**Kick-off memo: autonomous stand-on pallet truck**

Warehouses are asking for one truck that fetches and sets down pallets by itself, and that a worker can step onto and drive when the work is irregular. We will sell it through dealers, 300 a year.

What it must do:

- Carry 2,000 kg with the load's centre 600 mm from its rear face. Loads are up to 1.8 m tall, pallet included, and must not block navigation.
- Enter pallets 1,200 mm long from the short end. Their openings are 100 mm high and run from 75 to 300 mm either side of the centreline, with no boards across the floor. Lift the pallet at least 80 mm clear.
- Travel at 3 m/s empty and 1.5 m/s loaded on smooth, dry indoor concrete. Climb 8% dock ramps loaded, with a rider. The ramps have a sharp foot.
- Stay within 950 mm wide and 2.4 m high, and turn with no point sweeping outside a 2.4 m radius.
- Weigh no more than 700 kg with its battery, because many customers have mezzanines.
- Run 6 hours on 24 V, and charge at a station or from a hand charger.
- Carry a 120 kg rider. A support on each side takes 900 N downward, yet clears the way for stepping off. The handle stands a 300 N pull.
- Meet ISO 3691-4. In tight places, where distance sensing has to be muted, it creeps at 0.1 m/s and must stop softly on touch.

Direct cost should stay under €22,000, with no more than €60,000 of tooling for the whole truck. We are a steel fabricator with a paint line. We cannot pay for any injection or foam mould longer than 450 mm, and two fitters build each truck.

The designer's answer:

**1. Loads to design for**

Truck, rider and load come to 2,745 kg. An 8% ramp with 2% rolling drag needs 2,745 × 9.81 × 0.10 = 2.7 kN at the tyre. At a friction of 0.6, the driven wheel must then carry 4.5 kN. Lifting 2,000 kg plus about 240 kg of frame and battery takes 22 kN. A rider's 900 N acts 378 mm behind the side support's hinge, which is 340 N m.

**2. Two frames and one cylinder**

The drive frame holds wheel, electrics and rider. The lift frame holds forks and battery, and rises 110 mm: 10 to reach the pallet and 100 clear.

- *Alternative:* a cylinder in each fork. Each needs 47 kN, which at 160 bar is a 61 mm bore, in a fork that is 55 mm deep over nearly half its length. A third cylinder must lift the frame's other end, and all three must stay level.
- *Chosen:* one 50 mm cylinder, at 22 kN / 1,963 mm² = 112 bar. Cranks on a common torque tube pull a rod in each fork, which swings the load wheels down. Upper links keep the frames parallel.

With 7.8 kN on each bogie, a rod pulls 7.8 × 195 / 32.3 = 47 kN at pick-up. Its 25 mm pins run in pairs of 20 mm bushes: 47,000 / (2 × 25 × 20) = 47 MPa, of the 140 allowed. The M30 rods have pitches of 2 and 1.5 mm, so one turn levels a fork by 0.5 mm of rod length.

The forks are 90 mm high and lie 100 to 270 mm off centre, inside the pallet's openings. That height holds 82 mm rollers, and the 6 mm top plate is cut open above them.

**3. Grip without unloading the castors**

One driven wheel stands between two castors.

- *Alternative:* springs alone, set for the loaded ramp. They would put 4.9 kN on the wheel and leave the castors 0.4 of the empty end's 5.3 kN.
- *Chosen:* two springs give 2 × 39 N/mm × 24 mm = 1.9 kN, and the drive unit's weight about 1 kN more. When a load is lifted, the lift's oil, cut to 70 bar, works two 16 mm plungers: 2 × 201 × 7 × 40/55 = 2.0 kN.

The loaded wheel therefore carries 4.9 kN and grips with 2.9 kN. It can drop 18 mm to follow a ramp's foot.

**4. Drive and steering**

- **Traction.** The 20:1 gearbox gives 370 N m at peak, or 2.96 kN at a 125 mm radius, against 2.7 needed. The rated 150 N m gives 1.2 kN, against 0.54 on the level. At 3 m/s the motor turns at 4,580 rpm of its 4,600. It stands still on a 20 mm plate while the gearbox turns below, so its cables do not twist.
- **Steering.** Scrubbing a standing tyre takes roughly 0.6 × 4.9 kN × 20 mm = 59 N m, and the traction motor's reaction adds up to 20. The geared motor gives 52 × 85/18 = 245 N m. A 210 mm four-point bearing carries the wheel's load.
- **Range.** Steering of ±45° would sweep 2.7 m; ±90° sweeps 2.1 m.

**5. A place to stand and something to lean on**

The rider stands on a tray held by four M10 screws. A 120 kg rider on its rear edge loads each with about 1.8 kN.

Each side arm folds down. A gas spring and a friction washer alone would hold 33 + 20 = 53 N m of the 340. So a 12 mm bolt locks the raised arm 28 mm from its hinge: 12.1 kN, or 107 MPa in shear. A finger draws it to fold the arm.

The tiller steers by wire. Its ±40° keeps the grips clear of the posts, and the controller turns the wheel 2.25 times as far.

**6. Seeing over the load, and stopping on touch**

Each 10 mm side plate runs from the frame to the sensor head in one piece, which saves a post joint. The navigation scanner's window starts above 2.1 m, over a lifted load that ends at 1.9 m. A safety scanner looks out below the tray.

The width limit leaves room for a hollow rubber edge outside the body. It switches after 5 mm and gives 18 more, while the creeping truck should stop in 10.

**7. Processes that fit 300 trucks and the tooling money**

- **Frames, lugs, levers:** laser-cut S355 and S235, welded. Pivot holes are reamed in line after welding, before the side plates close them in. Castings would need patterns.
- **Hood, deck, head shell, post covers:** vacuum-formed ABS, with drafted walls and routed edges. The hood is 686 mm wide, too long for an affordable mould.
- **Tiller shells, paddles, belly button, cowl, arm pads:** moulded, all under 450 mm, with draft and rounded inside corners.
- **Pins:** turned from quenched and tempered 42CrMo4, ground and plated. Gears are turned and hobbed.
- **Side arms:** bent tube on turned hubs.

**8. Bought parts, cables and hoses**

Motors, gearbox, brake, slewing bearing, wheels, cylinder, power pack, sensors and controllers are bought. The battery is lithium, 24 V 150 Ah and 50 kg. Lead-acid at 30 Wh/kg, four fifths usable, would weigh 150 kg and bring the truck to 725 kg.

The battery's leads hang in slack loops between the frames, bent at 3.5 diameters, and stay slack over the 115 mm stroke. The cylinder's foot is pinned to the drive frame, so the lift hose does not have to reach the moving frame. Tiller cables run through its hollow shaft, and fork cables through conduits under the fork tops.

**Assembly**

1. Weld, ream, bush and paint both frames.
2. Build bogies, levers, rods and cranks, and pin them under the lift frame.
3. Join the frames with shimmed pins, upper links and cylinder.
4. Fit castors, electrical panel and spring rods.
5. Build the drive unit on the bench, lower it in and pin it. Fit power pack, plungers and springs.
6. Fit safety controller, fuses and interface board, then the bridge with its side arms, then deck and tiller.
7. Bolt on tray, guard and bumper.
8. Fit the head, run the cables, close the post covers.
9. Slide in the battery, level the forks, test, and fit the last covers.

**Service**

- The battery slides out to the left over a level sill.
- The main fuse lies behind a hatch.
- The tiller lifts out through the deck with its bearings.
- Both spanners reach the fork rods from below.

**Check against the brief**

- 2,000 kg: met for lifting, 112 bar of 160; the welded frames are to be tested.
- Pallet fit and lift: met, 100 mm clear for 80 asked.
- View over loads: met, by about 0.2 m.
- 1.5 m/s loaded: met, at 2,290 rpm and 0.54 kN of the rated 1.2.
- 3 m/s empty: not shown. A new tyre leaves the motor 20 rpm to spare, which its squash under load can use up, and 0.5 mm of wear takes the truck just below 3 m/s. Motor and gearbox must allow 5,000 rpm, and the safety controller's speed limit must be reset as the tyre wears: 3 × 5,000/4,580 × 115/125 = 3.01 m/s after 10 mm of wear.
- 8% ramp: to be tested. Grip is 2.9 kN for 2.7 only if friction reaches the assumed 0.6, and at a sharp foot the guard needs 40 of its 42 mm. Castor wear of 2 mm would ground it, so it must be raised or shortened. How long the motor bears 2.7 / 1.2 = 2.2 times its rated torque must be worked out.
- Width 830 of 950 mm, height 2,175 of 2,400 mm, swept radius 2.12 of 2.4 m with arms raised: met.
- Mass 625 of 700 kg: met.
- 6 hours: to be tested; 3.6 kWh allows 600 W on average. Loaded travel takes 0.54 kN × 1.5 m/s = 810 W, so buyers must be asked for their duty and the battery sized to it.
- Charging from station and hand charger: met, by 100 A contacts and a 50 A socket.
- 120 kg rider: tray screws met, 1.8 kN each where grade 8.8 bears 33; tray to be tested.
- 900 N on a support: to be tested. By calculation the arm's tube sees 254 of 355 MPa at its hub, and 331 with the load at the pad's rear end; the hub's weld must be worked out.
- Stepping off: met, as folded arms hang within 111 mm of the skirt.
- 300 N on the handle: to be tested; the moulded grips decide it.
- Soft stop: missed at raised arms and fork tips. The bumper: to be tested.
- ISO 3691-4: missed while the fork end has no safety scanner. The rest: to be tested.
- Direct cost and tooling: not costed, which must be done before release. Laser-cut frames, formed covers and the single lift cylinder serve them.
- Two fitters: not shown. Their hours must be worked out, and the drive unit needs a hoist.

**Trade-offs**

- Braking is limited by one tyre. From 1.5 m/s, loaded and going down 8%, stopping takes about 4 m without counting rolling drag. The safety controller must hold loaded descents to 0.5 m/s, which stops in 4 / 3² = 0.44 m at the assumed friction of 0.6; how it spots ramps in time must be worked out. Still without drag, a friction below 2,745 × 9.81 × 0.08 / 4,900 = 0.44 would not stop it from any speed, so braking must be tested on a ramp, and a second braked wheel added if the tyre slips.
- Raised side arms reach 81 mm beyond the bumper at waist height, outside the contact edge. The truck may drive itself or mute its scanner only while switches see both arms folded; the 1.6 m/s limit for folded arms must then apply only with a rider. The switches drawn sense only raised arms, so folded ones need their own.
- With forks down, the wheel levers clear the floor by 8 mm, so ramp crests are crossed with forks raised.
- The fork end has cameras and ultrasonic sensors but no safety scanner, so normal travel is platform first. As pallets are entered forks first, this end needs a safety scanner and soft contact tips; their fit must be worked out.
- If the upper lift switch fails with empty forks, the castors keep only an estimated 0.4 kN. A full load takes 112 bar, so near 160 the safety controller must stop travel until the forks are lowered.

**Not yet safe among people**

None of these changes is in the model that follows; all of them hold up its release.

design.py (build123d, millimetres) builds the pieces and their assembly, and ends with product, the parts list, where each made piece names the folder of its shop programs. Its other words: bodies: what moves as one, the first standing still; joins: how the copies of a body hold; joints: a tree, each at 0 in the pose drawn; stops: copies that meet at the end of a range; loops: pins that close a linkage; couples: gears, screws, belts and cables; followers: pushed along until they touch; rolls: how it runs on the floor; springs: their two ends; cables: drawn only; order: each copy with the way it comes from, and how far; show: about six seconds of the product at work; along: threaded on before the wire is fixed; carries: the load of its use; yearly: how many are made in a year; spec: the ratings, loads, sizes and flows of such a product; drives: what moves each axis; tools: tool points with their payload; unit: two parts of one bought reducer or screw. Part 1 of 6:

FILE: design.py
"""Autonomous stand-on pallet truck, 2,000 kg. x = 0 is the fork face, the forks point to +x, the rider's right is -y."""

import math
from bisect import bisect
from functools import cache
from itertools import accumulate

from build123d import *


SIDES = (-1, 1)  # right, left
EDGE, POST_TAP = 0.5, 22  # chamfer of turned pieces, depth of the holes in posts

# Drive frame
HALF = 345  # half the body's width
PLATE = 10
INSIDE = HALF - PLATE
FRAME_X, FRAME_Z = -293, 45  # front face, lower edge
WALL_X, WALL_TOP = FRAME_X - PLATE, 837  # inner face of the front wall
POST_X, POST_BLEND, POST_TOP, CROSSBAR_T = -433, 300, 1927, 15
LEAN = 12  # of the hood and the side plates' rear edges
HOOD_X, HOOD_Z = -553, 268
SKIRT_X, SKIRT_R = -642, 52
CASTOR_DECK_Z, CASTOR_DECK_T, WELL_R = 170, 15, 152
VENT_AT, VENT_LENGTH, VENT_ANGLE, VENT_PITCH = (-376, 380), 112, 19, 30
SLING_HOLE = (-316, 822)
SPARE_HOLES = {side: [(-324, 1745), (-324, 1855), (-332, 97), *[(-314, 642), (-314, 682)] * (side > 0)] for side in SIDES}  # M5, for other lamps and sensors
EARTH_HOLE, SKIRT_HOLE, CROSSBAR_HOLE = (-322, 60), (0, 243), (-362, 0)
BRIDGE_SCREWS = [(-357, 750), (-383, 750)]
BRIDGE_BOLTS, BRIDGE_BLOCK = [(-316, s * 282) for s in SIDES], (24, 30, 15)  # from below, through blocks on the front wall
BRIDGE_SHIM = (60, 30, 2)  # between each leg and its side plate, packed to suit
PUMP_SCREWS = [(-380, 498), (-432, 498)]
HATCH, HATCH_T, HATCH_SCREWS = (-464, -316, 270, 345), 2, [(-437, 307), (-335, 307)]
HATCH_WINDOW = (-422, -350, 282, 333)  # the main fuse lies behind it
CHARGE_AT, CHARGE_SCREW, CHARGE_LEADS = (-389, 178), 20, (14, 14)
BOSS_D, BOSS_H, SHORT_BOSS_H, TAB_T, STAY_T = 16, 15, 8, 10, 12
BUTTON_HOLE = 22.3  # IEC 60947-5-1 panel hole
BUTTON_POCKET, BUTTON_PANEL = 40, 4  # the plate is counterbored from inside to what the buttons clamp
BUTTON_BARREL, CONTACT_COLLAR, STOP_DEPTH, BUTTON_DEPTH = 14, (30, 40, 8), 47, 52  # behind the plate's face; the contact blocks clip onto the barrel
STOPS = {-1: (-380, 1119), 1: (-370, 1224)}
BUTTONS = [(-1, -380, 1219), (1, -370, 1174), (1, -370, 1123)]
STRIP_X, STRIP_Z, STRIP_LENGTH, STRIP_SCREW = -368, 1713, 346, 180
SCREEN_AT, SCREEN_BOX, SCREEN_T = (-378, 1402), (260, 240, 48), 2
SCREEN_FEET, SCREEN_LEAD = [(u, v) for u in (-37, 33) for v in (-95, 95)], (0, -88)
SCREEN_SIZE, SCREEN_RISE, VESA = (236, 164), 30, 100  # VESA 100, M4
SCREEN_SIDE_SCREWS = (-50, 50)

# Lift linkage
LIFT, STROKE = 110, 115  # the cylinder has 5 to spare
SIDE_ROOM, END_PLAY = 4, 0.5  # each side, where one weldment nests in another; shims are packed to suit until the play is left
FORK_Y = 185
CRANK_FOOT, CRANK_PIVOT = (-375, 99), (-218, 44)  # pins in the drive frame and in the lift frame
CRANK_SPAN = (CRANK_FOOT[0] - CRANK_PIVOT[0], CRANK_FOOT[1] - CRANK_PIVOT[1])
CRANK_ROD, CRANK_TUBE = (40, 21), (-48, 17)  # from the pivot
CRANK_T, CRANK_LUG_T, TUBE_D, TUBE_WALL = 20, 20, 40, 5
CRANK_GAP = 2 * (CRANK_LUG_T + SIDE_ROOM)  # two lugs stand in each gap
CRANK_OUT = CRANK_GAP / 2 + CRANK_T
ROOT_T, ROOT_Y, ROOT_LOCK = 12, CRANK_OUT + SIDE_ROOM, 135  # the roll pin's hole slants, so that both its ends are open
LINK_FOOT, LINK_Y, LINK_T, LINK_LUG_T = (-400, 750), 250, 10, 20
LINK_HEAD = (LINK_FOOT[0] - CRANK_SPAN[0], LINK_FOOT[1] - CRANK_SPAN[1])
LINK_ROOM = 3  # each side of the links' lugs and the cylinder's eyes; the links are shimmed, and the cylinder finds its own place
LINK_IN = LINK_LUG_T / 2 + LINK_ROOM
RAM_X, RAM_FOOT, RAM_CLOSED, RAM_EYE, RAM_PORT = -256, 205, 355, 30, 60
RAM_FOOT_EYE, RAM_LUG_T, RAM_LUG_TAIL = 60, 12, (22, 195)  # the foot lugs stand beside the barrel, and their tails stiffen the wall
RAM_LUG_Y = [eye / 2 + LINK_ROOM for eye in (RAM_FOOT_EYE, RAM_EYE)]
RAM_LOCK, HAND_WINDOW = 100, (45, 165, 165, 245)  # the foot's roll pin slants, so that a punch from below clears the torque tube; its pin comes through the battery box
PIN, BUSH_SEAT, RAM_PIN, SMALL_PIN, SMALL_SEAT, PIN_PLAY, PIN_CHAMFER = 20, 23, 25, 16, 18, 0.05, 1  # ISO 3547 bushes in H7 seats
MAIN_PIN, MAIN_SEAT, EYE_SEAT = 25, 30, 24.92  # the rod's 47 kN press their filament-wound bushes with 47 MPa of the 140 that they bear; the eye is reamed tight
CIRCLIP = (23.9, 1.2, 4.4)  # DIN 471 for a shaft of 25: groove, thickness, lug
LEVER_PIVOT, LEVER_ROD, LEVER_AXLE = (785, 64), (20, -33), (195, -23)
LEVER_T, LEVER_IN, LEVER_WEB = 20, 52, (65, 85, -38, -3)
LEVER_OUT = LEVER_IN + LEVER_T
BOGIE_T, BOGIE_IN, ROLLER_D, ROLLER_W, ROLLER_X = 8, 42, 82, 82, 52
BOGIE_OUT = BOGIE_IN + BOGIE_T
STUB_L = LEVER_OUT - BOGIE_IN  # a bogie rocks on two stubs, and the 22 between its rollers stay open
ROD_D, ROD_REACH, ROD_THREAD = 30, 30, 70
EYE_H, EYE_W, EYE_TAIL, EYE_NECK, EYE_DEPTH, HEAD_H = 48, 40, 31, 65, 38, 36
HEAD_LOCK = 30
EYE_PITCH, HEAD_PITCH, JAM_NUT = 2, 1.5, (46, 15)  # the rod grows 0.5 mm a turn, and a nut locks it at its head
ROD_FLATS = (24, 80, 110)  # across; from and to, off the head's end: both spanners come from below between the fork's bars
ROD_FROM = (CRANK_PIVOT[0] + CRANK_ROD[0], CRANK_PIVOT[1] + CRANK_ROD[1])
ROD_TO = (LEVER_PIVOT[0] + LEVER_ROD[0], LEVER_PIVOT[1] + LEVER_ROD[1])
ROD_SPAN = math.dist(ROD_FROM, ROD_TO)
ROD_CHAMFER, ROD_LENGTH = 1.5, round(ROD_SPAN - 2 * (EYE_NECK - ROD_REACH))

# Lift frame
FORK_LENGTH, FORK_W, FORK_TOP, FORK_TOP_T, FORK_BAR_T, FORK_UNDER, NOSE = 1350, 170, 90, 6, 10, 35, (20, 28)
NOSE_R, NOSE_BEVEL = 4, 12
FORK_IN, FORK_CEILING = FORK_W / 2 - FORK_BAR_T, FORK_TOP - FORK_TOP_T
FORK_ROOT_X, FORK_SERVICE = -185, (-137, 46)
FORK_BAR_HOLES = [(14, ROD_TO), (22, FORK_SERVICE)]  # diameter and place; the first is for a drift
ROD_NOTCH = (100, 17)  # in the fork's top, for the raised rod: end, half width
PALLET_SENSOR = (0, 90)  # in the fork face, it sees the pallet's middle block
WHEEL_WINDOW, BOSS_WINDOW = (868, 1092, 62), (760, 812, 47, FORK_IN)
FORK_CAMERA_X, FORK_CAMERA_SCREW = 1285, 42
CONDUIT_X, CONDUIT_Y, CONDUIT_D, CONDUIT_WALL = (20, 640), 67, 10, 1
BOX_X, BOX_T, BOX_Z, BOX_TOP, BOX_FRONT_TOP = -262, 8, 56, 878, 848
BOX_IN = HALF - BOX_T
BOX_WALL_X, BOX_FLOOR_Z, BOX_FLOOR_T = -212, 133, 10
BOX_WEB_Z = (500, 740)  # two webs tie the wall to the fork face behind the ram's lugs
LID_T, LID_FLAT_X, LID_R, LID_SCREW = 2, -180, 540, (-196, 260)
LID_ANGLE = math.degrees(math.asin(-LID_FLAT_X / LID_R))
BOX_HOLE, BOX_R, BOX_RIVETS = (-108, 176), 25, [(x, z) for x in (-155, -61) for z in (673, 765)]  # for the rating plate
DOOR, DOOR_T, DOOR_SCREWS, DOOR_SCREW_Z = (-211, -9, 134, 775), 3, (-187, -157, -66, -35), 473
DOOR_X, DOOR_GRIP_Z, DOOR_VENTS = -111, 673, (255, 301, 347)
DOOR_GAP = (1.5, 1)  # beside the door, and over and under it; the opening is 0.5 a side wider than the bars that are welded in through it
DOOR_STOP, DOOR_STOP_Z = (8, 30), 754  # behind its upper corners; below, it lies on the floor's sill
CHARGE_SOCKET, SOCKET_Y, SOCKET_FEET, SHELF_W = (36, 48, 16), 270, [(-9.5, 0), (9.5, 0)], 40  # a hand charger plugs in through the oval
BATTERY, BATTERY_X, BATTERY_FEET = (186, 560, 280), -110, [(x, y) for x in (-70, 70) for y in (-300, 300)]
BATTERY_FOOT, CLEAT_W = 5, 40  # its far end slides under a cleat, its near end is screwed down
LOOP_WINDOWS = {"lift": (-190, -70, 470, 530), "drive": (-300, -180, 230, 330)}  # y and z
LOOP_CABLES = {"lift": [(12, -160, 500), (12, -140, 500), (5, -124, 500)], "drive": [(12, -270, 307), (12, -222, 270), *((5, -195, z) for z in (312, 300, 288, 276))]}  # d, y, z
LOOP_BEND, LOOP_SAG = 3.5, [(-100, 280), (-75, 210), (-110, 190)]  # the battery's leads hang slack for the whole lift: bends in diameters; y and z of the corner that each loop rounds
HOSE_AT, HOSE_HOLE, PRELOAD_HOSE = (262, 265), 36, (300, 560)
FLAG, FLAG_Y, FLAG_GAP = (-275, 616, 643), -48, 4  # its tip, lower and upper edge; it passes the switches' faces sideways
LIMIT_X, LIMIT_Z = -255, (FLAG[1] + 4, FLAG[2] + LIFT - 3)  # lowered; raised, which stops the pump 8 short of the cylinder's end, and it coasts 3
LIMIT_Y, LIMIT_T, LIMIT_SLOT, LIMIT_LEADS = -64, 5, (26, 12.5), (-98, 680)  # their bracket, and the hole for their leads
SWITCH_NUT = (18, 6)  # M12x1

# Drive unit
STEER_X, WHEEL_D, WHEEL_W, WHEEL_BOLTS = -448, 250, 80, 80
AXLE_Z = WHEEL_D / 2
GEAR_Z, GEAR_W, GEAR_HUB, GEAR_BORE = 298, 25, 3, 70
MODULE, RING_TEETH, PINION_TEETH, BACKLASH = 3, 85, 18, 0.2
STEER_Y = MODULE * (RING_TEETH + PINION_TEETH) / 2
PINION_W, PINION_BORE, KEY, KEY_DEPTH = 27, 20, 6, 2.8  # DIN 6885
PINION_Z = GEAR_Z - 1
SLEW_Z, SLEW_BORE, SLEW_D, SLEW_W, SLEW_INNER, SLEW_OUTER, SLEW_SCREWS = GEAR_Z + GEAR_W + GEAR_HUB, 90, 210, 25, 112, 187, 8
SLEW_PILOT, PILOT_PLAY = 3, 0.05  # the ring stands so deep in the plate, whose seats for ring, motor and pinions are cut in one set-up
CARRIER_Z, CARRIER_T = SLEW_Z + SLEW_W - SLEW_PILOT, 20
CARRIER_TOP = CARRIER_Z + CARRIER_T
GEARBOX_BOLTS, GEARBOX_ANGLES, GEARBOX_FLANGE, LAYSHAFT_Y = 200, (12, 168, 205, 250, 290, 335), 10, 72
HELICAL, BEVEL, GEARHEAD = 4, 5, 50
MOTOR_SPIGOT, MOTOR_FLANGE, MOTOR_H, BRAKE_BOLTS, BRAKE_H = 160, 12, 240, 132, 55
HEAD_SPIGOT, HEAD_BOLTS, HEAD_FLANGE = 60, 35, 10  # of the steering motor and the encoder
PICKUP_Z, PICKUP_ANGLES = MOTOR_H - 38, (180, 157.5)  # one for the traction controller, one for the safety controller
STEER_STOP_R, STEER_STOP, STEER_STOP_D, STEER_STOP_SEAT = 112, 97, 10, 9.96  # the seats are reamed tight
ARM_Y, ARM_T, ARM_W, ARM_BELLY = 104, 25, 40, 32
ROCKER_X, ROCKER_L, ROCKER_Z, ROCKER_T, ROCKER_BAR, ROCKER_NOSE = -325, 55, (420, 630), 12, 40, 16
ROCKER_Y, ROCKER_TUBE, ROCKER_WALL, ROCKER_LIP = ARM_Y + ARM_T + SIDE_ROOM, 30, 5, 1
ROCKER_LUG_Y, ROCKER_PIN = ROCKER_Y + ROCKER_T + SIDE_ROOM, 42
ROCKER_LOCK = (ROCKER_PIN - ARM_T) / 2
ROCKER_GAP = WALL_X - ROCKER_X - ROCKER_NOSE
PRELOAD_AT = [(s * (ROCKER_Y + ROCKER_T / 2), ROCKER_Z[1] + ROCKER_BAR) for s in SIDES]  # two plungers on the upper rocker: the lift's oil, cut to 70 bar, puts 2 kN more on the laden wheel
PLUNGER_D, PLUNGER_RANGE, PRELOAD_D, PRELOAD_PITCH, PRELOAD_L = 16, [-7, 16], 24, 1.5, 58
SPRING_AT, SPRING_D, SPRING_WIRE, SPRING_COILS, SPRING_FITTED, SPRING_FREE = (-552, 135), 54, 8, 13, 160, 184  # empty, the wheel bears 2.8 kN and the castors 2.5
SPRING_ROD, SPRING_ROD_L, SEAT_D, SEAT_BORE, SEAT_T, ROD_WASHER = 16, 450, 56, 23, 6, (50, 17, 3)
DROOP = 18  # the foot of a 16 % ramp takes 16
CASTOR_AT, CASTOR_D, CASTOR_W, CASTOR_TRAIL, CASTOR_PLATE = (-520, 235), 125, 50, 30, (135, 110, 8)
CASTOR_HOLES = [(u * 105 / 2, v * 80 / 2) for u in SIDES for v in SIDES]

# Electrics in the drive frame
PANEL, PANEL_T, PANEL_SCREWS = (-478, -316, 200, 660), 8, [(x, z) for x in (-455, -332) for z in (212, 648)]
PANEL_Y = -INSIDE + BOSS_H + PANEL_T
FOOT_T = 8  # of the units on the panel
TRACTION_AT, TRACTION_FEET = (-397, 545), [(u, v) for u in (-62, 62) for v in (-82, 82)]
STEERING_AT, STEERING_FEET = (-397, 398), [(-62, 0), (62, 0)]
CONTACTOR_AT, FUSE_AT, SMALL_FEET = (-397, 245), (-386, 307), [(-52, 0), (52, 0)]
CONTACTOR_STUD, FUSE_STUD, FUSE_LINK = 24, 28, (66, 22)
BOARD_AT, BOARD, BOARD_T, BOARD_HOLES, BOARD_LIFT = (-145, 767), (140, 130), 1.6, [(u, v) for u in (-63, 63) for v in (-58, 58)], 10
BOARD_SOCKETS = {"supply": (48, -55), "key": (27, -56), "coils": (-12, -55), "safety": (-39, 56), "tiller": (-4, 56), "drives": (24, 56),  # J1 to J12; no two take the same plug
                 "charging": (62, 42), "lift switches": (62, 26), "forks": (62, 8), "head": (62, -14), "battery": (-62, 28), "pressure": (-62, 4)}
SUPPLY_PEGS = [(3, s * 6.2) for s in SIDES]  # of the Mega-Fit socket
SAFETY_AT, FUSES_AT, FUSE_STUDS = (145, 765), (0, 760), [(u, -15) for u in (36, 0, -36)]  # studs: feed, steering, pump
CHARGER_AT = (-395, -190)  # the charging contactor
PUMP_Y = 272
DECK_CABLE_HOLES = [(-606, -80), (-335, -290)]

# Hood and deck, in the hood's leaning frame: v up its side edge, w out of it
COVER_T, COVER_HALF, SIDE_DRAFT, COVER_GAP, WASHER_T = 3, 343, 3, 0.5, 1.6
HOOD_ROWS = [(-40, 80, -40, 89), (292, 111, 186, 118), (435, 110, 359, 121), (540, 105, 540, 116)]  # its ends and two chevron creases: v and depth at the shoulders, and on the ridge
HOOD_HEIGHT, HOOD_DEPTH, HOOD_CROWN, HOOD_CORNER = 520, 115, 10, 52
FACET, FACET_ANGLE, FACET_RUN, FACET_BLEND = 259, 44, (225, 312), 12
HOOD_SIDE_SCREW, HOOD_TOP_SCREW, HOOD_POCKET = (232, 24), (497, 159), 104
HOOD_NOTCH = (96, 500)
DECK_TOP, DECK_KNEE, DECK_FALL, DECK_LEAN, DECK_FRONT, DECK_STEP = 885, -464, 18, 8, -124, 7
DECK_SCREWS, DISH_SCREWS = [(-325, y) for y in (-165, 165)], [(-400, y) for y in (-185, 185)]
DISH_X, DISH_Y, DISH_R = -365, (155, 280), 30  # the floors of the two dishes, which run out at the rear
KNOB_AT, KNOB_D, KEY_AT, TILLER_HOLE = (-420, -245), 60, (-499, -205), 88
DISCONNECT_SIZE, DISCONNECT_FEET, DISCONNECT_FOOT, KNOB_THREAD = (50, 44, 50), [(0, -30), (0, 30)], 4, (8, 12)  # it hangs under the bridge, and its knob screws off
BRIDGE_T, BRIDGE_R, BRIDGE_LEG, BRIDGE_REAR, BRIDGE_FOOT = 10, 20, (-400, -335), -505, 730
BRIDGE_TOP = WALL_TOP + BRIDGE_T
DECK_POST_H = DECK_TOP - COVER_T - BRIDGE_TOP
DISH_Z = BRIDGE_TOP + BOSS_H + COVER_T
KNOB_Z = DISH_Z + 2

# Tiller
TILLER_X, TILLER_PIVOT, TILLER_LEAN, TILLER_DROP = -410, (-368, 967), 30, 35
TILLER_SWING, STEER_RANGE = 40, 90  # the grips then stay a finger's width off the posts, and the controller turns the wheel 2.25 times as far
TILLER_TUBE, TILLER_W, TILLER_WALL, TILLER_TAIL, TILLER_LENGTH = 50, 60, 3, 40, 220
TILLER_SLOT, SLEEVE_D = (24, 50, 152), 24
TILLER_NOTCH, TILT_STOP = (16, -26), (16, 14)  # for the cable: width, top; a block: side, thickness
TILLER_BASE, TILLER_BASE_Z, EAR_T, EAR_IN = (-497, -320), 898, 10, TILLER_W / 2 + 1.5
EAR_COVER, EAR_COVER_T, EAR_SCREW = [(-337, 940, 12), (-342, 1030, 28), (-436, 969, 2), (-382, 969, 60)], 2.5, (-352, 972)
TILT_SWITCH, TILT_SWITCH_AT, TILT_SCREWS = (40, 12, 8), (-344, 11), [(6, 0), (16, 0)]  # its head, 6 from its rear end, sees nothing while the tiller stands
CAM_R, CAM_SWEEP, CAM_T = 50, 30, 6  # from 12 degrees down this cam lies 2 over the head, and the truck may drive
TILLER_PIN, TILLER_SEAT = 80, 15.92  # the ears are reamed tight on the pin, which is ground 0.05 under its bushes
STRUT_FOOT, STRUT_HEAD, STRUT_SPACER = (-426, 929), 165, 22.5
HOUSING_TOP, HOUSING_FOOT, HOUSING_COLLAR = 884, 788, 8
HOUSING_D, HOUSING_BOLTS, HOUSING_TAP = 84, 72, 22  # screwed from below, it lifts out through the deck with the whole tiller
SWIVEL_STOP, SWIVEL_STOP_R = 12, 30  # a cube under the base, which meets the ends of the collar
SENSOR_BOLT, SENSOR_PILLAR, SWIVEL_D, SWIVEL_BORE = 46, (50, 8), 25, 14
ROTOR_D, ROTOR_Z, ROTOR_SCREW_Z = 36, (-34, -6), -29  # a set screw holds the rotor on the shaft
GRIP_AT, GRIP_RISE, GRIP_D, HANDLE_T, MOULD_DRAFT = (-470, 1145), 37, 28, 3, 1.5
NOTCH_DRAFT, NOTCH_DEPTH = 3, 40  # of the openings where the moulds' halves shut on each other; how deep the arm's opening runs in the shells
HANDLE_BLEND, ROOT_BLEND, SEAT_BLEND = HANDLE_T / 2, HANDLE_T / 4, 0.4  # radii in the head's mouldings: between walls, at the roots of bosses and ribs, round the screws' heads
HANDLE_ROWS = [(-54, -46, 46, -38, 36, 4.5, 0), (-6, -49, 49, -45, 41, 4.5, 0), (24, -54, 54, -56, 44, 4.5, 0), (70, -56, 56, -66, 44, 4.5, 0),
               (120, -54, 54, -56, 42, 4.5, 0), (170, -47, 47, -42, 40, 4.5, 0), (230, -44, 44, -36, 34, 4.5, 0)]
BELLY_SIDE, BELLY_HALF, BELLY_R = [(170, -49), (240, -45, 40), (266, -24, 24), (266, 22, 20), (246, 41, 24), (170, 47)], 49, 8
BELLY_EDGE = 226  # where its upright rim crosses the head's axis
HEAD_NOSE, BELLY_NECK, BELLY_TRAVEL = (231, 27, -24, 14), 14, 4  # the flat that stops the button and holds its switch: x, half width, lower and upper z
BELLY_PINS, BELLY_PIN, BELLY_PIN_END, BELLY_RIB = [(s * 17, -16) for s in SIDES], (8, 80), 261, (184, 187)  # they slide in the flat and in two ribs
BELLY_PLUNGER, BELLY_COLLAR, BELLY_INSIDE = 250, 3, BELLY_SIDE[2][0] - HANDLE_T
BELLY_SPRING_D, BELLY_WIRE, BELLY_COILS, BELLY_FITTED, BELLY_FREE = 14, 1.2, 9, BELLY_INSIDE - HEAD_NOSE[0] - BELLY_COLLAR, 39  # 14 N
GRIP_PATH, GRIP_R = [(160, 30), (168, 104), (148, 182), (32, 182), (2, 32)], 26  # in the shells' parting plane
THROTTLE_X, THROTTLE_D, THROTTLE_HUB, THROTTLE_SEAT, THROTTLE_SWING = 203, 10, 51, 37, 25
PADDLE_W, PADDLE_T, PADDLE_WING, PADDLE_TURN, PADDLE_BOSS = 32, 2.5, (36, 73), 189, 5
THROTTLE_END, THROTTLE_KNURL = 8, 20  # the ends are knurled, and pressed into the paddles up to their shoulders
SHELL_SCREWS = [(x, s * y) for x, y in ((158, 22), (96, GRIP_PATH[2][1])) for s in SIDES]
TONGUE_SCREWS, TONGUE_T, TONGUE_HEEL, TONGUE_END = [(x, y) for x in (46, 100) for y in (-20, 20)], 6, -33, 112
HANDLE_KEY_X, HANDLE_KEY_SEAT, HANDLE_BUTTONS, BUTTON_SEAT = 72, -72, [(105, -20), (105, 20)], 45
HORN_BUTTON, HORN_SEAT = (140, 0), Pos(128, 0, -59) * Rot(0, -16, 0)  # the horn lies on the panel with the grille
HORN_BOSSES = TONGUE_SCREWS[2:] + SHELL_SCREWS[:2]  # these screws stand in that panel's corners

# Side arms
HINGE, HINGE_FOLD, CHEEK_T, CHEEK_Y = (-592, 828), 90, 20, 60
HINGE_STOP_R, HINGE_STOP, ARM_STOP, ARM_STOP_SEAT = 28, 270, (12, 70), 11.96  # the stop pin with the arm raised, from +x toward +z
ARM_ANCHOR, ANCHOR_L, ARM_SPRING_Y, ARM_EYE = (140, -14), 55, 48, 20  # a gas spring on the stop pin lifts the arm with 33 N m, and goes past centre as it folds
PIN_COLLAR, CHEEK_FOOT = (22, 12), -42  # DIN 705 A
ARM_SWITCH_Y, ARM_SWITCH_GAP, ARM_SWITCH_PROUD, ARM_BRACKET_T = 32, 2, 10, 6  # the switch stands free of all fixed steel, and sees the raised stop pin's collar
FRICTION_T, THRUST_T, DISCS_H = 1.5, 4, 4.1  # two disc springs, 4.9 free, press with 3 kN; the washer then holds 20 N m
HUB_Y, HUB_D, HUB_T, HUB_NECK = CHEEK_Y + CHEEK_T + FRICTION_T, 76, 14, 10
HUB_PIN, HUB_SEAT, HUB_JOURNAL, HUB_STUD, HUB_THREAD = 25, 28, 21.5, 31, 16
HUB_GRIP = FRICTION_T + CHEEK_T + 1.5  # to the face of the bush's flange
RAIL_D, RAIL_WALL, RAIL_R, RAIL_Y, RAIL_KNEE, RAIL_END = 28, 3, 56, 283, (-92, 107), -492
RAIL_START = HUB_Y + HUB_T
PAD_ROOT, PAD_SCREWS, PAD_SEAT, PAD_SLEEVE, PAD_TAP = -140, (150, 325), 19, 12, 16
PAD_ROWS = [(0, -25, 25, -21, 21, 3, 0), (60, -34, 34, -25, 25, 3.5, 0), (160, -45, 45, -29, 29, 4, 0), (270, -52, 52, -31, 31, 4, 0), (384, -54, 54, -31, 31, 4, 0)]
COWL_Y, COWL_NOSE_Y, COWL_T, COWL_TOP, COWL_DRAFT, COWL_SCREW, COWL_SLOT = 102, 42, 3, 57, 2, 20, 22
LATCH_D, LATCH_L, LATCH_HOLE, LATCH_BITE, LATCH_TRAVEL = 12, 60, 12.8, 8, 10  # a greased bolt in the cheek, opposite the stop pin, springs into the hub and locks the raised arm
LATCH_BAR, LATCH_SLIDE_L, LATCH_TOP, LATCH_PIN = 34, 45, 25, 4  # its slide lies close under the cowl's top, which keeps it from turning
FINGER_CUP, FINGER_HOLE = (20, 10), 30  # a finger draws the slide inward through the cowl's top
LATCH_Y, LATCH_BOLT_Y = CHEEK_Y - LATCH_SLIDE_L / 2, HUB_Y + LATCH_BITE - LATCH_L / 2  # the middles of slide and bolt
LATCH_STOP_Y, LATCH_STOP_W, LATCH_STOP_FOOT = CHEEK_Y - LATCH_SLIDE_L - LATCH_TRAVEL, 20, 20
LATCH_SPRING_D, LATCH_WIRE, LATCH_COILS, LATCH_FITTED, LATCH_FREE = 10, 0.8, 9, LATCH_BOLT_Y - LATCH_L / 2 - LATCH_STOP_Y, 34

# Platform
TRAY_X, TRAY_END, TRAY_R, TRAY_T, TRAY_Z, TRAY_TOP = -998, -616, 85, 6, 108, 225
TRAY_FLOOR_Z, TRAY_FRONT_T, TRAY_FRONT_Z, MAT_T = 139, 8, 66, 8
TRAY_BOLTS = [(y, 124) for y in (-250, -130, 130, 250)]
TRAY_CABLE = (-80, 122)
BUMPER_X, BUMPER_HALF, BUMPER_R, BUMPER_Z, BUMPER_END = -1035, 415, 95, 133, -456
BUMPER_W, BUMPER_H, BEAD, FLANGE_T, EDGE_RAIL_T = 30, 36, 8, 6, 3
EDGE_WALL = 3  # the hollow of 24 switches after 5 and gives 18 more; with the scanner muted the truck creeps at 0.1 m/s and stops in 10
STRAP_T, STRAP_H, STRAP_SCREW_Z, STRAP_SHIM = 10, 28, 155, 1
REAR_STRAP, REAR_STRAP_SCREWS, SIDE_STRAP, SIDE_STRAP_SCREWS = 176, (-152, 152), (-840, BUMPER_END), (-796, -494)
END_BLOCK, END_BLOCK_W, END_BLOCK_T = (-438, -376, 78, 150), 62, 2.5
EDGE_LEAD = (-436, BUMPER_Z - BUMPER_H / 2)
GUARD_X, GUARD_END, GUARD_HALF, GUARD_R, GUARD_T, GUARD_Z, GUARD_H = -996, -660, 312, 40, 4, 42, 25  # it clears a sharp foot of 8 %; steeper ramps need an eased one
GUARD_RIB, GUARD_RIB_Y = (40, 20, 2), 110
GUARD_POST_D, GUARD_POSTS = 20, [(x, y) for x in (-850, -690) for y in (-270, 270)]
SCANNER_X, SCANNER_FEET = -935, [(-20, -62), (-20, 62)]

# Sensor head
ROOF, ROOF_Z, ROOF_T, ROOF_LIP = (-567, -294, 380), 1946, 4, 18
ROOF_SCREWS = [(x, y) for x in (-405, -345) for y in (-215, 215)]
ROOF_CABLE, CAMERA_LEAD = (-362, 308), (-490, 0)
SHELL_X, SHELL_SIZE, SHELL_H, SHELL_CROWN, SHELL_DRAFT, SHELL_T = -433, (116, 335), 161, 15, 4, 3
SHELL_NOTCH, SHELL_WINDOW, SHELL_SLOT = (80, 74, 106), (45, 38), (55, 83, 48, 123)
SHELL_BLOCKS, BLOCK = [(x, y) for x in SIDES for y in (-265, 265)], (24, 30, 25)
MAST_POSTS, MAST_Z, MAST_T, MAST_GAP = [(x, y) for x in (-88, 55) for y in (-52, 52)], 2066, 6, 25
LEVEL_POSTS, LIDAR_BOLT, HEIGHT = [(x, y) for x in (-95, 46) for y in (-32, 32)], 28, 2175
LAMPS, LAMP_DROP, LAMP_SCREW = [((-534, -350), 0, -18), ((-534, 350), 0, 18), ((-540, -178), 90, 30)], 40, -14  # place, turn, tilt
CAMERA_X, CAMERA_Z, CAMERA_TILT, CAMERA_W, BRACKET_T, CAMERA_SCREWS = -620, 1928, 40, 94, 2, [(-520, -22), (-520, 22)]
COMPUTER_AT, CONVERTER_AT, RADIO_AT, SPEAKER_AT = (-470, 165), (-480, -255), (-462, -135), (-368, -150)
COMPUTER_FEET, BOX_FEET = [(x, y) for x in (-35, 35) for y in (-70, 70)], [(-25, 0), (25, 0)]
POST_COVER, POST_COVER_Z, POST_COVER_T = (128, 998, 50), 1412, 2.6
POST_COVER_X = POST_X + POST_COVER[0] / 2
POST_CUPS = [(30, -440, BOSS_H), (-42, 0, SHORT_BOSS_H), (30, 440, BOSS_H)]  # each on a boss, and open to the nearer edge

HOOD = Plane((HOOD_X, 0, HOOD_Z), (math.sin(math.radians(LEAN)), 0, math.cos(math.radians(LEAN))), (-math.cos(math.radians(LEAN)), 0, math.sin(math.radians(LEAN))))
TILLER = Pos(TILLER_PIVOT[0], 0, TILLER_PIVOT[1]) * Rot(0, -TILLER_LEAN, 0)  # z up the arm
HANDLE = Pos(GRIP_AT[0], 0, GRIP_AT[1]) * Rot(0, GRIP_RISE, 0) * Rot(0, 0, 180)  # x toward the belly button
X, Y, Z = Vector(1, 0, 0), Vector(0, 1, 0), Vector(0, 0, 1)
CUT = Mode.SUBTRACT


# ---------------------------------------------------------------- features

def tan(degrees):
    return math.tan(math.radians(degrees))


def polar(r, degrees):
    return r * math.cos(math.radians(degrees)), r * math.sin(math.radians(degrees))


def bolt_circle(d, count, start=0):
    return [polar(d / 2, start + 360 * k / count) for k in range(count)]


def around(centre, offsets):
    return [(centre[0] + u, centre[1] + v) for u, v in offsets]


def path(corners, closed=True):
    """Straight lines through corners (x, y) or (x, y, radius)."""
    points, edges, ends = [Vector(c[0], c[1]) for c in corners], [], []
    for k, (c, p) in enumerate(zip(corners, points)):
        if len(c) < 3:
            ends.append((p, None, p))
            continue
        a, b = (points[k - 1] - p).normalized(), (points[(k + 1) % len(points)] - p).normalized()
        half = math.acos(a.dot(b)) / 2
        back = c[2] / math.tan(half)
        ends.append((p + a * back, p + (a + b).normalized() * (c[2] / math.sin(half) - c[2]), p + b * back))
    for k, (start, middle, end) in enumerate(ends):
        if middle is not None:
            edges.append(Edge.make_three_point_arc(start, middle, end))
        if (closed or k + 1 < len(ends)) and (ends[(k + 1) % len(ends)][0] - end).length > 1e-6:
            edges.append(Edge.make_line(end, ends[(k + 1) % len(ends)][0]))
    return Wire(edges)


def outline(*corners, mode=Mode.ADD):
    add(Face(path(corners)), mode=mode)


def oblong(x0, x1, y0, y1, r=0):
    return [(x, y, r) if r else (x, y) for x, y in ((x0, y0), (x1, y0), (x1, y1), (x0, y1))]


def window(x0, x1, y0, y1, r=0):
    outline(*oblong(x0, x1, y0, y1, r), mode=CUT)


def both_sides(*corners):
    """An outline from its half at +y."""
    return [*corners, *((c[0], -c[1], *c[2:]) for c in reversed(corners))]


def holes(d, spots):
    with Locations(*spots):
        Circle(d / 2, mode=CUT)


def lobes(*circles):
    """A taut band round circles (x, y, radius), listed anticlockwise."""
    ways = [math.atan2(b[1] - a[1], b[0] - a[0]) - math.acos((a[2] - b[2]) / math.dist(a[:2], b[:2])) for a, b in zip(circles, circles[1:] + circles[:1])]
    rim = lambda c, t: Vector(c[0] + c[2] * math.cos(t), c[1] + c[2] * math.sin(t))
    edges = []
    for k, c in enumerate(circles):
        sweep_by = (ways[k] - ways[k - 1]) % math.tau
        edges.append(Edge.make_three_point_arc(rim(c, ways[k - 1]), rim(c, ways[k - 1] + sweep_by / 2), rim(c, ways[k])))
        edges.append(Edge.make_line(rim(c, ways[k]), rim(circles[(k + 1) % len(circles)], ways[k])))
    add(Face(Wire(edges)))


def slab(x0, x1, y0, y1, z0, z1, r=0, mode=Mode.ADD):
    """A block, its upright edges rounded by r."""
    add(Solid.extrude(Pos(0, 0, z0) * Face(path(oblong(x0, x1, y0, y1, r))), Z * (z1 - z0)), mode=mode)


def barrel(d, a, b, mode=Mode.ADD):
    way = Vector(b) - Vector(a)
    add(Solid.make_cylinder(d / 2, way.length, Plane(a, z_dir=way)), mode=mode)


def bore(d, a, b):
    barrel(d, a, b, CUT)


def bores(d, spots, z0, z1):
    for x, y in spots:
        bore(d, (x, y, z0), (x, y, z1))


def countersink(d, at, way):
    """For an ISO 10642 head."""
    add(Solid.make_cone(1.12 * d, d / 2, 0.62 * d, Plane(at, z_dir=way)), mode=CUT)


def turned(*profile, at=Location(), mode=Mode.ADD):
    """A body of revolution about z from its half section (radius, z)."""
    add(at * Solid.revolve(Plane.XZ * Face(path(profile)), 360, Axis.Z), mode=mode)


def on(point, way, across=None):
    """A place whose z points along way."""
    return Plane(origin=point, x_dir=across, z_dir=way).location


def side_on(spot, y):
    """The place of a piece that is drawn in side view about that spot."""
    return Pos(spot[0], y, spot[1])


def make_ring(od, inner, height, edge=0):
    with BuildPart() as ring:
        if edge:
            a, b = inner / 2, od / 2
            turned((a + edge, 0), (b - edge, 0), (b, edge), (b, height - edge), (b - edge, height), (a + edge, height), (a, height - edge), (a, edge))
        else:
            turned(*oblong(inner / 2, od / 2, 0, height))
    return ring.part


# ---------------------------------------------------------------- sculpted bodies

def cross_section(x, y0, y1, z0, z1, n, mid, slope, side):
    """The outline across X at x: y0 to y1 wide at height mid, z0 to z1 high. n: 2 an ellipse, 3 full, 6 nearly square; (above, below) if they differ. Both halves lean in from mid by slope, the draft."""
    y, half, edges = (y0 + y1) / 2, (y1 - y0) / 2, []
    for high, power in zip((z1 - mid, z0 - mid), n if isinstance(n, tuple) else (n, n)):
        if abs(high) < 1e-6:
            edges.append(Edge.make_line((x, y1, mid), (x, y0, mid)))
            continue
        lean = min(slope * abs(high), 0.6 * half)
        turns = [k * math.pi / 400 for k in range(401)]
        rise = [abs(math.sin(t)) ** (2 / power) if 0 < k < 400 else 0 for k, t in enumerate(turns)]
        fine = [Vector(x, y + (half - lean * r) * math.copysign(abs(math.cos(t)) ** (2 / power), math.cos(t)), mid + high * r) for t, r in zip(turns, rise)]
        run = [0, *accumulate((b - a).length for a, b in zip(fine, fine[1:]))]
        spots = [(bisect(run, s := run[-1] * k / 12) - 1, s) for k in range(1, 12)]
        points = [fine[0], *(fine[i] + (fine[i + 1] - fine[i]) * ((s - run[i]) / (run[i + 1] - run[i])) for i, s in spots), fine[-1]]
        ways = [Vector(0, -lean, way * high).normalized() * (run[-1] / 12) for way in (1, -1)]
        edges.append(Edge.make_spline(points, ways, parameters=list(range(13)), scale=False))
    return Wire([edges[side < 0], Edge.make_line((x, y0, mid), (x, y1, mid))] if side else edges)


def rounded(s, depth, how):
    """Rows that close the end s over depth: a "dome", a barrel about "y" or "z" (which narrows at its tip, for draft), or "flat" with an edge of that radius."""
    x, y0, y1, z0, z1, n, mid = s
    y, out = (y0 + y1) / 2, []
    for f in (0.12, 0.2, 0.3, 0.4, 0.5, 0.6, 0.7, 0.8, 0.87, 0.93, 0.97, 0.99, 1):
        fy, fz = {"dome": (f, f), "y": (1, f), "z": (f, 1 - (1 - f) ** 4 * 1.3), "flat": (1, 1)}[how]
        edge = abs(depth) * (1 - f) * (how == "flat")
        out.append((x + depth * (1 - math.sqrt(1 - f * f)), y + (y0 - y) * fy + edge, y + (y1 - y) * fy - edge, mid + (z0 - mid) * fz + edge, mid + (z1 - mid) * fz - edge, n, mid))
    return out


def even(rows):
    """Rows at even steps, on curves that pass through the given ones and never overshoot them: a loft through uneven sections bulges."""
    flat = [(*r[:5], *(r[5] if isinstance(r[5], tuple) else (r[5], r[5])), r[6]) for r in rows]
    steps = [math.hypot(b[0] - a[0], max(abs(v - u) for u, v in zip(a[1:5], b[1:5]))) for a, b in zip(flat, flat[1:])]
    rates = [[(v - u) / h for u, v in zip(a, b)] for a, b, h in zip(flat, flat[1:], steps)]
    slopes = [rates[0], *([2 * p * q / (p + q) if p * q > 0 else 0 for p, q in zip(a, b)] for a, b in zip(rates, rates[1:])), rates[-1]]
    out, count = [], min(max(round(sum(steps) / 15), 20), 40)
    for i in range(count):
        s, k = i * sum(steps) / (count - 1), 0
        while k < len(steps) - 1 and s > steps[k]:
            s, k = s - steps[k], k + 1
        t, h = s / steps[k], steps[k]
        r = [(1 + 2 * t) * (1 - t) ** 2 * a + t * (1 - t) ** 2 * h * p + t * t * (3 - 2 * t) * b + t * t * (t - 1) * h * q for a, b, p, q in zip(flat[k], flat[k + 1], slopes[k], slopes[k + 1])]
        out.append((*r[:5], (r[5], r[6]), r[7]))
    return out


def laid(rows, wall, start, end, past):
    rows = [(*r[:5], r[5] if len(r) > 5 else 2.5, r[6] if len(r) > 6 else (r[3] + r[4]) / 2) for r in rows]
    if wall:
        slope = lambda k, i: (rows[min(k + 1, len(rows) - 1)][i] - rows[max(k - 1, 0)][i]) / (rows[min(k + 1, len(rows) - 1)][0] - rows[max(k - 1, 0)][0])
        rows = [(r[0], *(r[i] + wall * math.hypot(1, slope(k, i)) * (1 if i % 2 else -1) for i in range(1, 5)), *r[5:]) for k, r in enumerate(rows)]
    for way, how in ((1, start), (-1, end)):
        first, rest = (rows[0], rows[1:]) if way > 0 else (rows[-1], rows[-2::-1])
        first = (first[0] + way * (wall if how else -past * bool(wall)), *first[1:])
        rows = ((rounded(first, way * max(how[0] - wall, 1), how[1]) if how else [first]) + rest)[::way]
    return even(rows)


def body(rows, wall=0.0, start=None, end=None, side=0, past=1.0, draft=1.5, at=Plane.XY):
    """A smooth solid along X through rows (x, y0, y1, z0, z1, n, mid); n and mid may be left off; mid = z0 (a flat bottom) is for solid bodies with square or dome ends only.
    start, end: (depth, "dome", "y", "z" or "flat") closes that end inside the first or last x, round or with an edge radius, and the next row lies further in than depth; None cuts it square and leaves it open.
    With wall: the room inside, which runs past an open end. side: 1 or -1 gives only what lies above or below mid; a room then reaches 1 past it, so that a half shell is the one less the other. at: where X, Y and Z lie."""
    rows = [(*r[:6], r[6] - side * bool(wall)) for r in laid(rows, wall, start, end, past)]
    near = [(rows[max(k - 1, 0)], rows[min(k + 1, len(rows) - 1)]) for k in range(len(rows))]
    steep = [min(math.hypot(1, max(abs(b[1] - a[1]), abs(b[2] - a[2])) / (b[0] - a[0])), 4) for a, b in near]
    return Solid.make_loft([at * cross_section(*r, math.tan(math.radians(draft)) * s, side) for r, s in zip(rows, steep)])

# ---------------------------------------------------------------- drive frame

def side_plate(side):
    """Side of the body and post in one; its outer face is y = 0."""
    knee = HOOD_Z - COVER_GAP / tan(LEAN)
    with BuildPart() as plate:
        with BuildSketch(Plane.XZ):
            outline((FRAME_X, FRAME_Z), (FRAME_X, POST_TOP), (POST_X, POST_TOP), (POST_X, knee + (POST_X - HOOD_X) / tan(LEAN), POST_BLEND), (HOOD_X, knee), (HOOD_X, FRAME_Z))
            with Locations(*around(VENT_AT, [(0, k * VENT_PITCH) for k in range(3)])):
                SlotOverall(VENT_LENGTH, PLATE, rotation=VENT_ANGLE, mode=CUT)
            holes(20, [SLING_HOLE])
            holes(BUTTON_HOLE, post_buttons(side))
            holes(5, [(STRIP_X, STRIP_Z + s * STRIP_SCREW) for s in SIDES] + SPARE_HOLES[side] + end_block_screws())
            holes(12, [(STRIP_X, STRIP_Z)])  # lead of the light strip
            holes(6, [(SIDE_STRAP_SCREWS[1], STRAP_SCREW_Z)])
            holes(8, [EDGE_LEAD])
            sunk = BRIDGE_SCREWS + PUMP_SCREWS * (side > 0)
            holes(11, sunk)
            if side > 0:
                holes(6.6, around(SCREEN_AT, SCREEN_FEET))
                holes(20, around(SCREEN_AT, [SCREEN_LEAD]))
            else:
                window(*HATCH_WINDOW, 8)
                holes(5, HATCH_SCREWS + around(CHARGE_AT, [(s * CHARGE_SCREW, 0) for s in SIDES]))
                holes(10, [EARTH_HOLE, *(charge_lead(s) for s in SIDES)])
                holes(8, [charge_lead(0)])
        extrude(amount=side * PLATE)
        for x, z in sunk:
            countersink(10, (x, 0, z), -side * Y)
        for x, z in post_buttons(side):
            bore(BUTTON_POCKET, (x, -side * BUTTON_PANEL, z), (x, -side * PLATE, z))
    return plate.part


def post_buttons(side):
    return [STOPS[side], *((x, z) for s, x, z in BUTTONS if s == side)]


def end_block_screws():
    return [(END_BLOCK[1] - 12, z) for z in (END_BLOCK[2] + 14, END_BLOCK[3] - 14)]


def charge_lead(k):
    """Behind the contact block: minus, pilot, plus."""
    return CHARGE_AT[0] + k * CHARGE_LEADS[0], CHARGE_AT[1] + CHARGE_LEADS[1]


def make_right_side_plate():
    return side_plate(-1)


def make_left_side_plate():
    return side_plate(1)


def wall_feet():
    return around(SAFETY_AT, STEERING_FEET) + around(FUSES_AT, STEERING_FEET)


def make_front_wall():
    with BuildPart() as wall:
        with BuildSketch(Plane.YZ):
            outline(*oblong(-INSIDE, INSIDE, FRAME_Z, WALL_TOP))
            for s in SIDES:
                window(s * FORK_Y - CRANK_OUT - 5, s * FORK_Y + CRANK_OUT + 5, 0, CASTOR_DECK_Z - 2, 5)
                for k in SIDES:
                    y0, y1 = sorted(s * LINK_Y + k * y for y in (LINK_LUG_T / 2, LINK_IN + LINK_T + 2 * LINK_ROOM))
                    window(y0, y1, LINK_FOOT[1] - 68, LINK_FOOT[1] + 68, 5)
            window(*LOOP_WINDOWS["drive"], 20)
            holes(HOSE_HOLE, [HOSE_AT])
            holes(4, around(BOARD_AT, BOARD_HOLES))
            holes(5, wall_feet())
            holes(16, [LIMIT_LEADS, PRELOAD_HOSE])
            holes(PRELOAD_D, PRELOAD_AT)
        extrude(amount=PLATE)
    return wall.part


def make_switch_bracket():
    with BuildPart() as bracket:
        with BuildSketch(Plane.XZ):
            low, high = LIMIT_Z[0] - 25, LIMIT_Z[1] + 25
            outline((FRAME_X, low), (LIMIT_X + 17, low, 8), (LIMIT_X + 17, high, 8), (FRAME_X, high))
            with Locations(*((LIMIT_X, z) for z in LIMIT_Z)):
                SlotOverall(*LIMIT_SLOT, rotation=90, mode=CUT)
        extrude(amount=LIMIT_T)
    return bracket.part


@cache
def make_bridge_block():
    (x, y, z), wall = BRIDGE_BLOCK, WALL_X - BRIDGE_BOLTS[0][0]
    with BuildPart() as block:
        with BuildSketch():
            outline(*oblong(wall - x, wall, -y / 2, y / 2))
            holes(11, [(0, 0)])
        extrude(amount=z)
    return block.part


def u_band(end, back, half, r, t):
    """A strip bent to a U in plan; r is its outer radius."""
    return [(end, half), (back, half, r), (back, -half, r), (end, -half), (end, t - half), (back + t, t - half, r - t), (back + t, half - t, r - t), (end, half - t)]


def make_skirt():
    with BuildPart() as skirt:
        with BuildSketch():
            outline(*u_band(HOOD_X, SKIRT_X, HALF, SKIRT_R, PLATE))
        extrude(amount=HOOD_Z - 1 - FRAME_Z)
        for d, (y, z) in [(18, TRAY_CABLE), (8, SKIRT_HOLE), *((10, spot) for spot in TRAY_BOLTS)]:
            bore(d, (SKIRT_X, y, z - FRAME_Z), (SKIRT_X + PLATE, y, z - FRAME_Z))
    return skirt.part


def castor_bolts():
    return [spot for s in SIDES for spot in around((CASTOR_AT[0], s * CASTOR_AT[1]), CASTOR_HOLES)]


def make_castor_deck():
    with BuildPart() as deck:
        with BuildSketch():
            outline(*both_sides((WALL_X, INSIDE), (SKIRT_X + PLATE, INSIDE, SKIRT_R - PLATE)))
            holes(2 * WELL_R, [(STEER_X, 0)])
            window(STEER_X + 100, 0, -80, 80)
            holes(10, castor_bolts())
            holes(SPRING_ROD + 1.5, [(SPRING_AT[0], s * SPRING_AT[1]) for s in SIDES])
            holes(20, DECK_CABLE_HOLES)
            holes(5, around(CHARGER_AT, SMALL_FEET))
        extrude(amount=CASTOR_DECK_T)
    return deck.part


def lug(t, seat, *corners, spots=((0, 0),), lock=None):
    """A plate in side view about its pin. lock: a roll pin's hole, as diameter and two ends."""
    with BuildPart() as plate:
        with BuildSketch(Plane.XZ):
            outline(*corners)
            holes(seat, spots)
        extrude(amount=t / 2, both=True)
        for x, z in spots if lock else ():
            bore(lock[0], *((x + u, 0, z + v) for u, v in lock[1:]))
    return plate.part


@cache
def make_crank_lug():
    up = CASTOR_DECK_Z - CRANK_FOOT[1]
    return lug(CRANK_LUG_T, PIN, (-26, -26, 25), (26, -26, 25), (26, 12), (62, up), (-26, up), lock=(6, (-30, 0), (30, 0)))


@cache
def make_frame_link_lug():
    reach = WALL_X - LINK_FOOT[0]
    return lug(LINK_LUG_T, BUSH_SEAT, (-24, -24, 23), (reach, -24), (reach, 80), (reach - 20, 80), (-24, 12, 23))


@cache
def make_ram_foot_lug():
    reach, (deep, high) = FRAME_X - RAM_X, RAM_LUG_TAIL
    return lug(RAM_LUG_T, RAM_PIN, (reach, -36), (26, -28, 25), (26, 26, 25), (reach + deep, 26, 8), (reach + deep, high - 45), (reach + 6, high), (reach, high), lock=(6, polar(-40, RAM_LOCK), polar(40, RAM_LOCK)))


@cache
def make_rocker_lug():
    reach = WALL_X - ROCKER_X
    return lug(ARM_T, SMALL_PIN, (-18, -20, 17), (reach, -20), (reach, 20), (-18, 20, 17), lock=(4, (0, -30), (0, 30)))


def roof_block_spots():
    return [(SHELL_X + s * (SHELL_SIZE[0] - SHELL_T - BLOCK[0] / 2), y) for s, y in SHELL_BLOCKS]


def make_crossbar():
    with BuildPart() as bar:
        with BuildSketch():
            outline(*oblong(POST_X, FRAME_X, -INSIDE, INSIDE))
            for s in SIDES:
                window(ROOF_CABLE[0] - 30, ROOF_CABLE[0] + 30, s * (ROOF_CABLE[1] + 20) - 24, s * (ROOF_CABLE[1] + 20) + 24, 8)
            holes(18, [spot for spot in roof_block_spots() if spot[0] > POST_X])
            holes(24, [CROSSBAR_HOLE])
        extrude(amount=CROSSBAR_T)
    return bar.part


def tapped_post(d, height, screw, ends, deep=POST_TAP):
    with BuildPart() as post:
        turned((0, 0), (d / 2 - EDGE, 0), (d / 2, EDGE), (d / 2, height - EDGE), (d / 2 - EDGE, height), (0, height))
        for end in ends:
            bores(screw, [(0, 0)], *((height - deep, height) if end > 0 else (0, deep)))
    return post.part


@cache
def make_boss():
    return make_ring(BOSS_D, 6, BOSS_H, EDGE)


@cache
def make_short_boss():
    return make_ring(BOSS_D, 6, SHORT_BOSS_H, EDGE)


def hood_side_seat(side):
    """On the hood's inner face at its side screw: z outward, x up its edge."""
    v, w = HOOD_SIDE_SCREW
    return HOOD.location * on((v, side * (COVER_HALF - COVER_T - w * tan(SIDE_DRAFT)), w), (0, side, tan(SIDE_DRAFT)), X)


@cache
def make_hood_tab():
    root = -HOOD_SIDE_SCREW[1] - COVER_GAP / 2
    with BuildPart() as tab:
        with BuildSketch():
            outline((-16, root), (16, root), (16, 11, 8), (-16, 11, 8))
            holes(8, [(0, 0)])
        extrude(amount=-TAB_T)
    return tab.part


def make_hatch():
    with BuildPart() as hatch:
        with BuildSketch(Plane.XZ):
            outline(*oblong(*HATCH, 3))
            holes(5.5, HATCH_SCREWS)
        extrude(amount=HATCH_T)
    return hatch.part


def make_bridge():
    """Carries tiller, side arms and deck between the side plates."""
    rise = BRIDGE_TOP - BRIDGE_FOOT
    with BuildPart() as bridge:
        with BuildSketch(Plane.YZ.offset(BRIDGE_LEG[0])):
            outline(*((y, -x, *r) for x, y, *r in u_band(rise, 0, INSIDE - BRIDGE_SHIM[2], BRIDGE_R + BRIDGE_T, BRIDGE_T)))
        extrude(amount=BRIDGE_LEG[1] - BRIDGE_LEG[0])
        with BuildSketch():
            outline(*both_sides((FRAME_X, 297), (BRIDGE_LEG[0], 297), (-455, 280, 10), (-455, 170, 10), (BRIDGE_REAR, 170, 5)))
        extrude(amount=-BRIDGE_T)
        with BuildSketch():
            holes_at = [(60, [(TILLER_X, 0)]), (20, [KNOB_AT]), (10, BRIDGE_BOLTS), (5, around(KNOB_AT, DISCONNECT_FEET)),
                        (6.6, around((TILLER_X, 0), bolt_circle(HOUSING_BOLTS, 4, 45))), (6, around((TILLER_X, 0), bolt_circle(2 * SENSOR_BOLT, 2)))]
            for d, spots in holes_at:
                with Locations(*spots):
                    Circle(d / 2)
        extrude(amount=-BRIDGE_T, mode=CUT)
        for x, z in BRIDGE_SCREWS:
            bore(10, (x, -HALF, z - BRIDGE_TOP), (x, HALF, z - BRIDGE_TOP))
    return bridge.part


@cache
def make_bridge_shim():
    (w, h, t), x = BRIDGE_SHIM, sum(x for x, _ in BRIDGE_SCREWS) / 2
    with BuildPart() as shim:
        with BuildSketch(Plane.XZ):
            with Locations((x, BRIDGE_SCREWS[0][1])):
                RectangleRounded(w, h, 3)
            holes(12, BRIDGE_SCREWS)
        extrude(amount=t / 2, both=True)
    return shim.part


@cache
def make_deck_post():
    return tapped_post(BOSS_D, DECK_POST_H, 6, ends=(1,))


def hood_top_seat(side, depth=HOOD_POCKET):
    return HOOD.location * Pos(HOOD_TOP_SCREW[0], side * HOOD_TOP_SCREW[1], depth)


@cache
def make_hood_stay():
    seat = hood_top_seat(0, HOOD_POCKET - COVER_T)
    low, high, far = ((seat * Pos(v, 0, w)).position for v, w in ((-11, 0), (14, 0), (-11, -18)))
    with BuildPart() as stay:
        with BuildSketch(Plane.XZ):
            outline((low.X, low.Z), (far.X, far.Z), (BRIDGE_REAR + 40, WALL_TOP), (BRIDGE_REAR + 4, WALL_TOP), ((seat * Pos(14, 0, -18)).position.X, (seat * Pos(14, 0, -18)).position.Z), (high.X, high.Z))
        extrude(amount=STAY_T / 2, both=True)
        bore(6, seat.position, (seat * Pos(0, 0, -40)).position)
    return stay.part


# ---------------------------------------------------------------- platform

def make_tray_rim():
    with BuildPart() as rim:
        with BuildSketch():
            outline(*u_band(TRAY_END, TRAY_X, HALF, TRAY_R, TRAY_T))
        extrude(amount=TRAY_TOP - TRAY_Z)
        z = STRAP_SCREW_Z - TRAY_Z
        bore(6, (SIDE_STRAP_SCREWS[0], -HALF, z), (SIDE_STRAP_SCREWS[0], HALF, z))
        for y in REAR_STRAP_SCREWS:
            bore(6, (TRAY_X, y, z), (TRAY_X + TRAY_T, y, z))
    return rim.part


def tray_plan(inset):
    return both_sides((SKIRT_X - TRAY_FRONT_T - inset, HALF - TRAY_T - inset), (TRAY_X + TRAY_T + inset, HALF - TRAY_T - inset, TRAY_R - TRAY_T - inset))


def make_tray_floor():
    with BuildPart() as floor:
        with BuildSketch():
            outline(*tray_plan(0))
            holes(9, GUARD_POSTS)
            holes(6, around((SCANNER_X, 0), SCANNER_FEET))
            holes(14, [(SKIRT_X - 60, TRAY_CABLE[0])])
        extrude(amount=TRAY_T)
        for x, y in GUARD_POSTS:
            add(Solid.make_cone(8.96, 4.5, 4.46, Plane((x, y, TRAY_T), z_dir=-Z)), mode=CUT)
    return floor.part


def make_tray_front():
    with BuildPart() as front:
        with BuildSketch(Plane.YZ):
            top, half = TRAY_FLOOR_Z + TRAY_T + MAT_T, HALF - TRAY_T
            outline((half, top), (-half, top), (-half, TRAY_Z), (50 - half, TRAY_FRONT_Z), (half - 50, TRAY_FRONT_Z), (half, TRAY_Z))
            holes(11, TRAY_BOLTS)
            holes(18, [TRAY_CABLE])
        extrude(amount=-TRAY_FRONT_T)
    return front.part


def make_mat():
    """Switch mat that senses the rider. It lies loose in the tray, over the guard's screws."""
    with BuildPart() as mat:
        with BuildSketch():
            outline(*tray_plan(3))
        extrude(amount=MAT_T - 2)
        for k in range(-7, 8):
            slab(TRAY_X + 60, SKIRT_X - 40, 38 * k - 9, 38 * k + 9, MAT_T - 2, MAT_T, 4)
    return mat.part


def edge_rail_plan():
    return u_band(BUMPER_END, BUMPER_X + BUMPER_W, BUMPER_HALF - BUMPER_W, BUMPER_R - BUMPER_W, EDGE_RAIL_T)


def make_bumper_flange():
    inner = u_band(BUMPER_END, TRAY_X - 0.5, HALF + STRAP_SHIM, TRAY_R + STRAP_SHIM, 1)[:4]
    with BuildPart() as flange:
        with BuildSketch():
            outline(*edge_rail_plan()[:4], *inner[::-1])
        extrude(amount=FLANGE_T)
    return flange.part


def make_edge_rail():
    """Backs the safety edge over its whole height."""
    with BuildPart() as rail:
        with BuildSketch():
            outline(*edge_rail_plan())
        extrude(amount=BUMPER_H)
    return rail.part


def strap(length, spots):
    with BuildPart() as bar:
        with BuildSketch():
            outline(*oblong(*length, BUMPER_Z + FLANGE_T - STRAP_SCREW_Z, BUMPER_Z + FLANGE_T + STRAP_H - STRAP_SCREW_Z))
            holes(6.6, [(u, 0) for u in spots])
        extrude(amount=STRAP_T / 2, both=True)
    return bar.part


def make_rear_strap():
    return strap((-REAR_STRAP, REAR_STRAP), REAR_STRAP_SCREWS)


@cache
def make_side_strap():
    return strap(SIDE_STRAP, SIDE_STRAP_SCREWS)


def make_safety_edge():
    """Hollow rubber contact strip with a bead, made to length."""
    run = path(u_band(BUMPER_END, BUMPER_X, BUMPER_HALF, BUMPER_R, 1)[:4], closed=False)
    with BuildPart() as edge:
        with BuildSketch(Plane((BUMPER_END, BUMPER_HALF, 0), Y, X)):
            outline((-BUMPER_W, FLANGE_T), (-BEAD, FLANGE_T, 3), (-BEAD, -7), (0, -11, 4), (0, 11 - BUMPER_H, 4), (-BEAD, 7 - BUMPER_H), (-BEAD, -BUMPER_H, 3), (-BUMPER_W, -BUMPER_H))
            window(EDGE_WALL - BUMPER_W, -EDGE_WALL, 11 - BUMPER_H, -11, 3)
        sweep(path=run)
    return edge.part
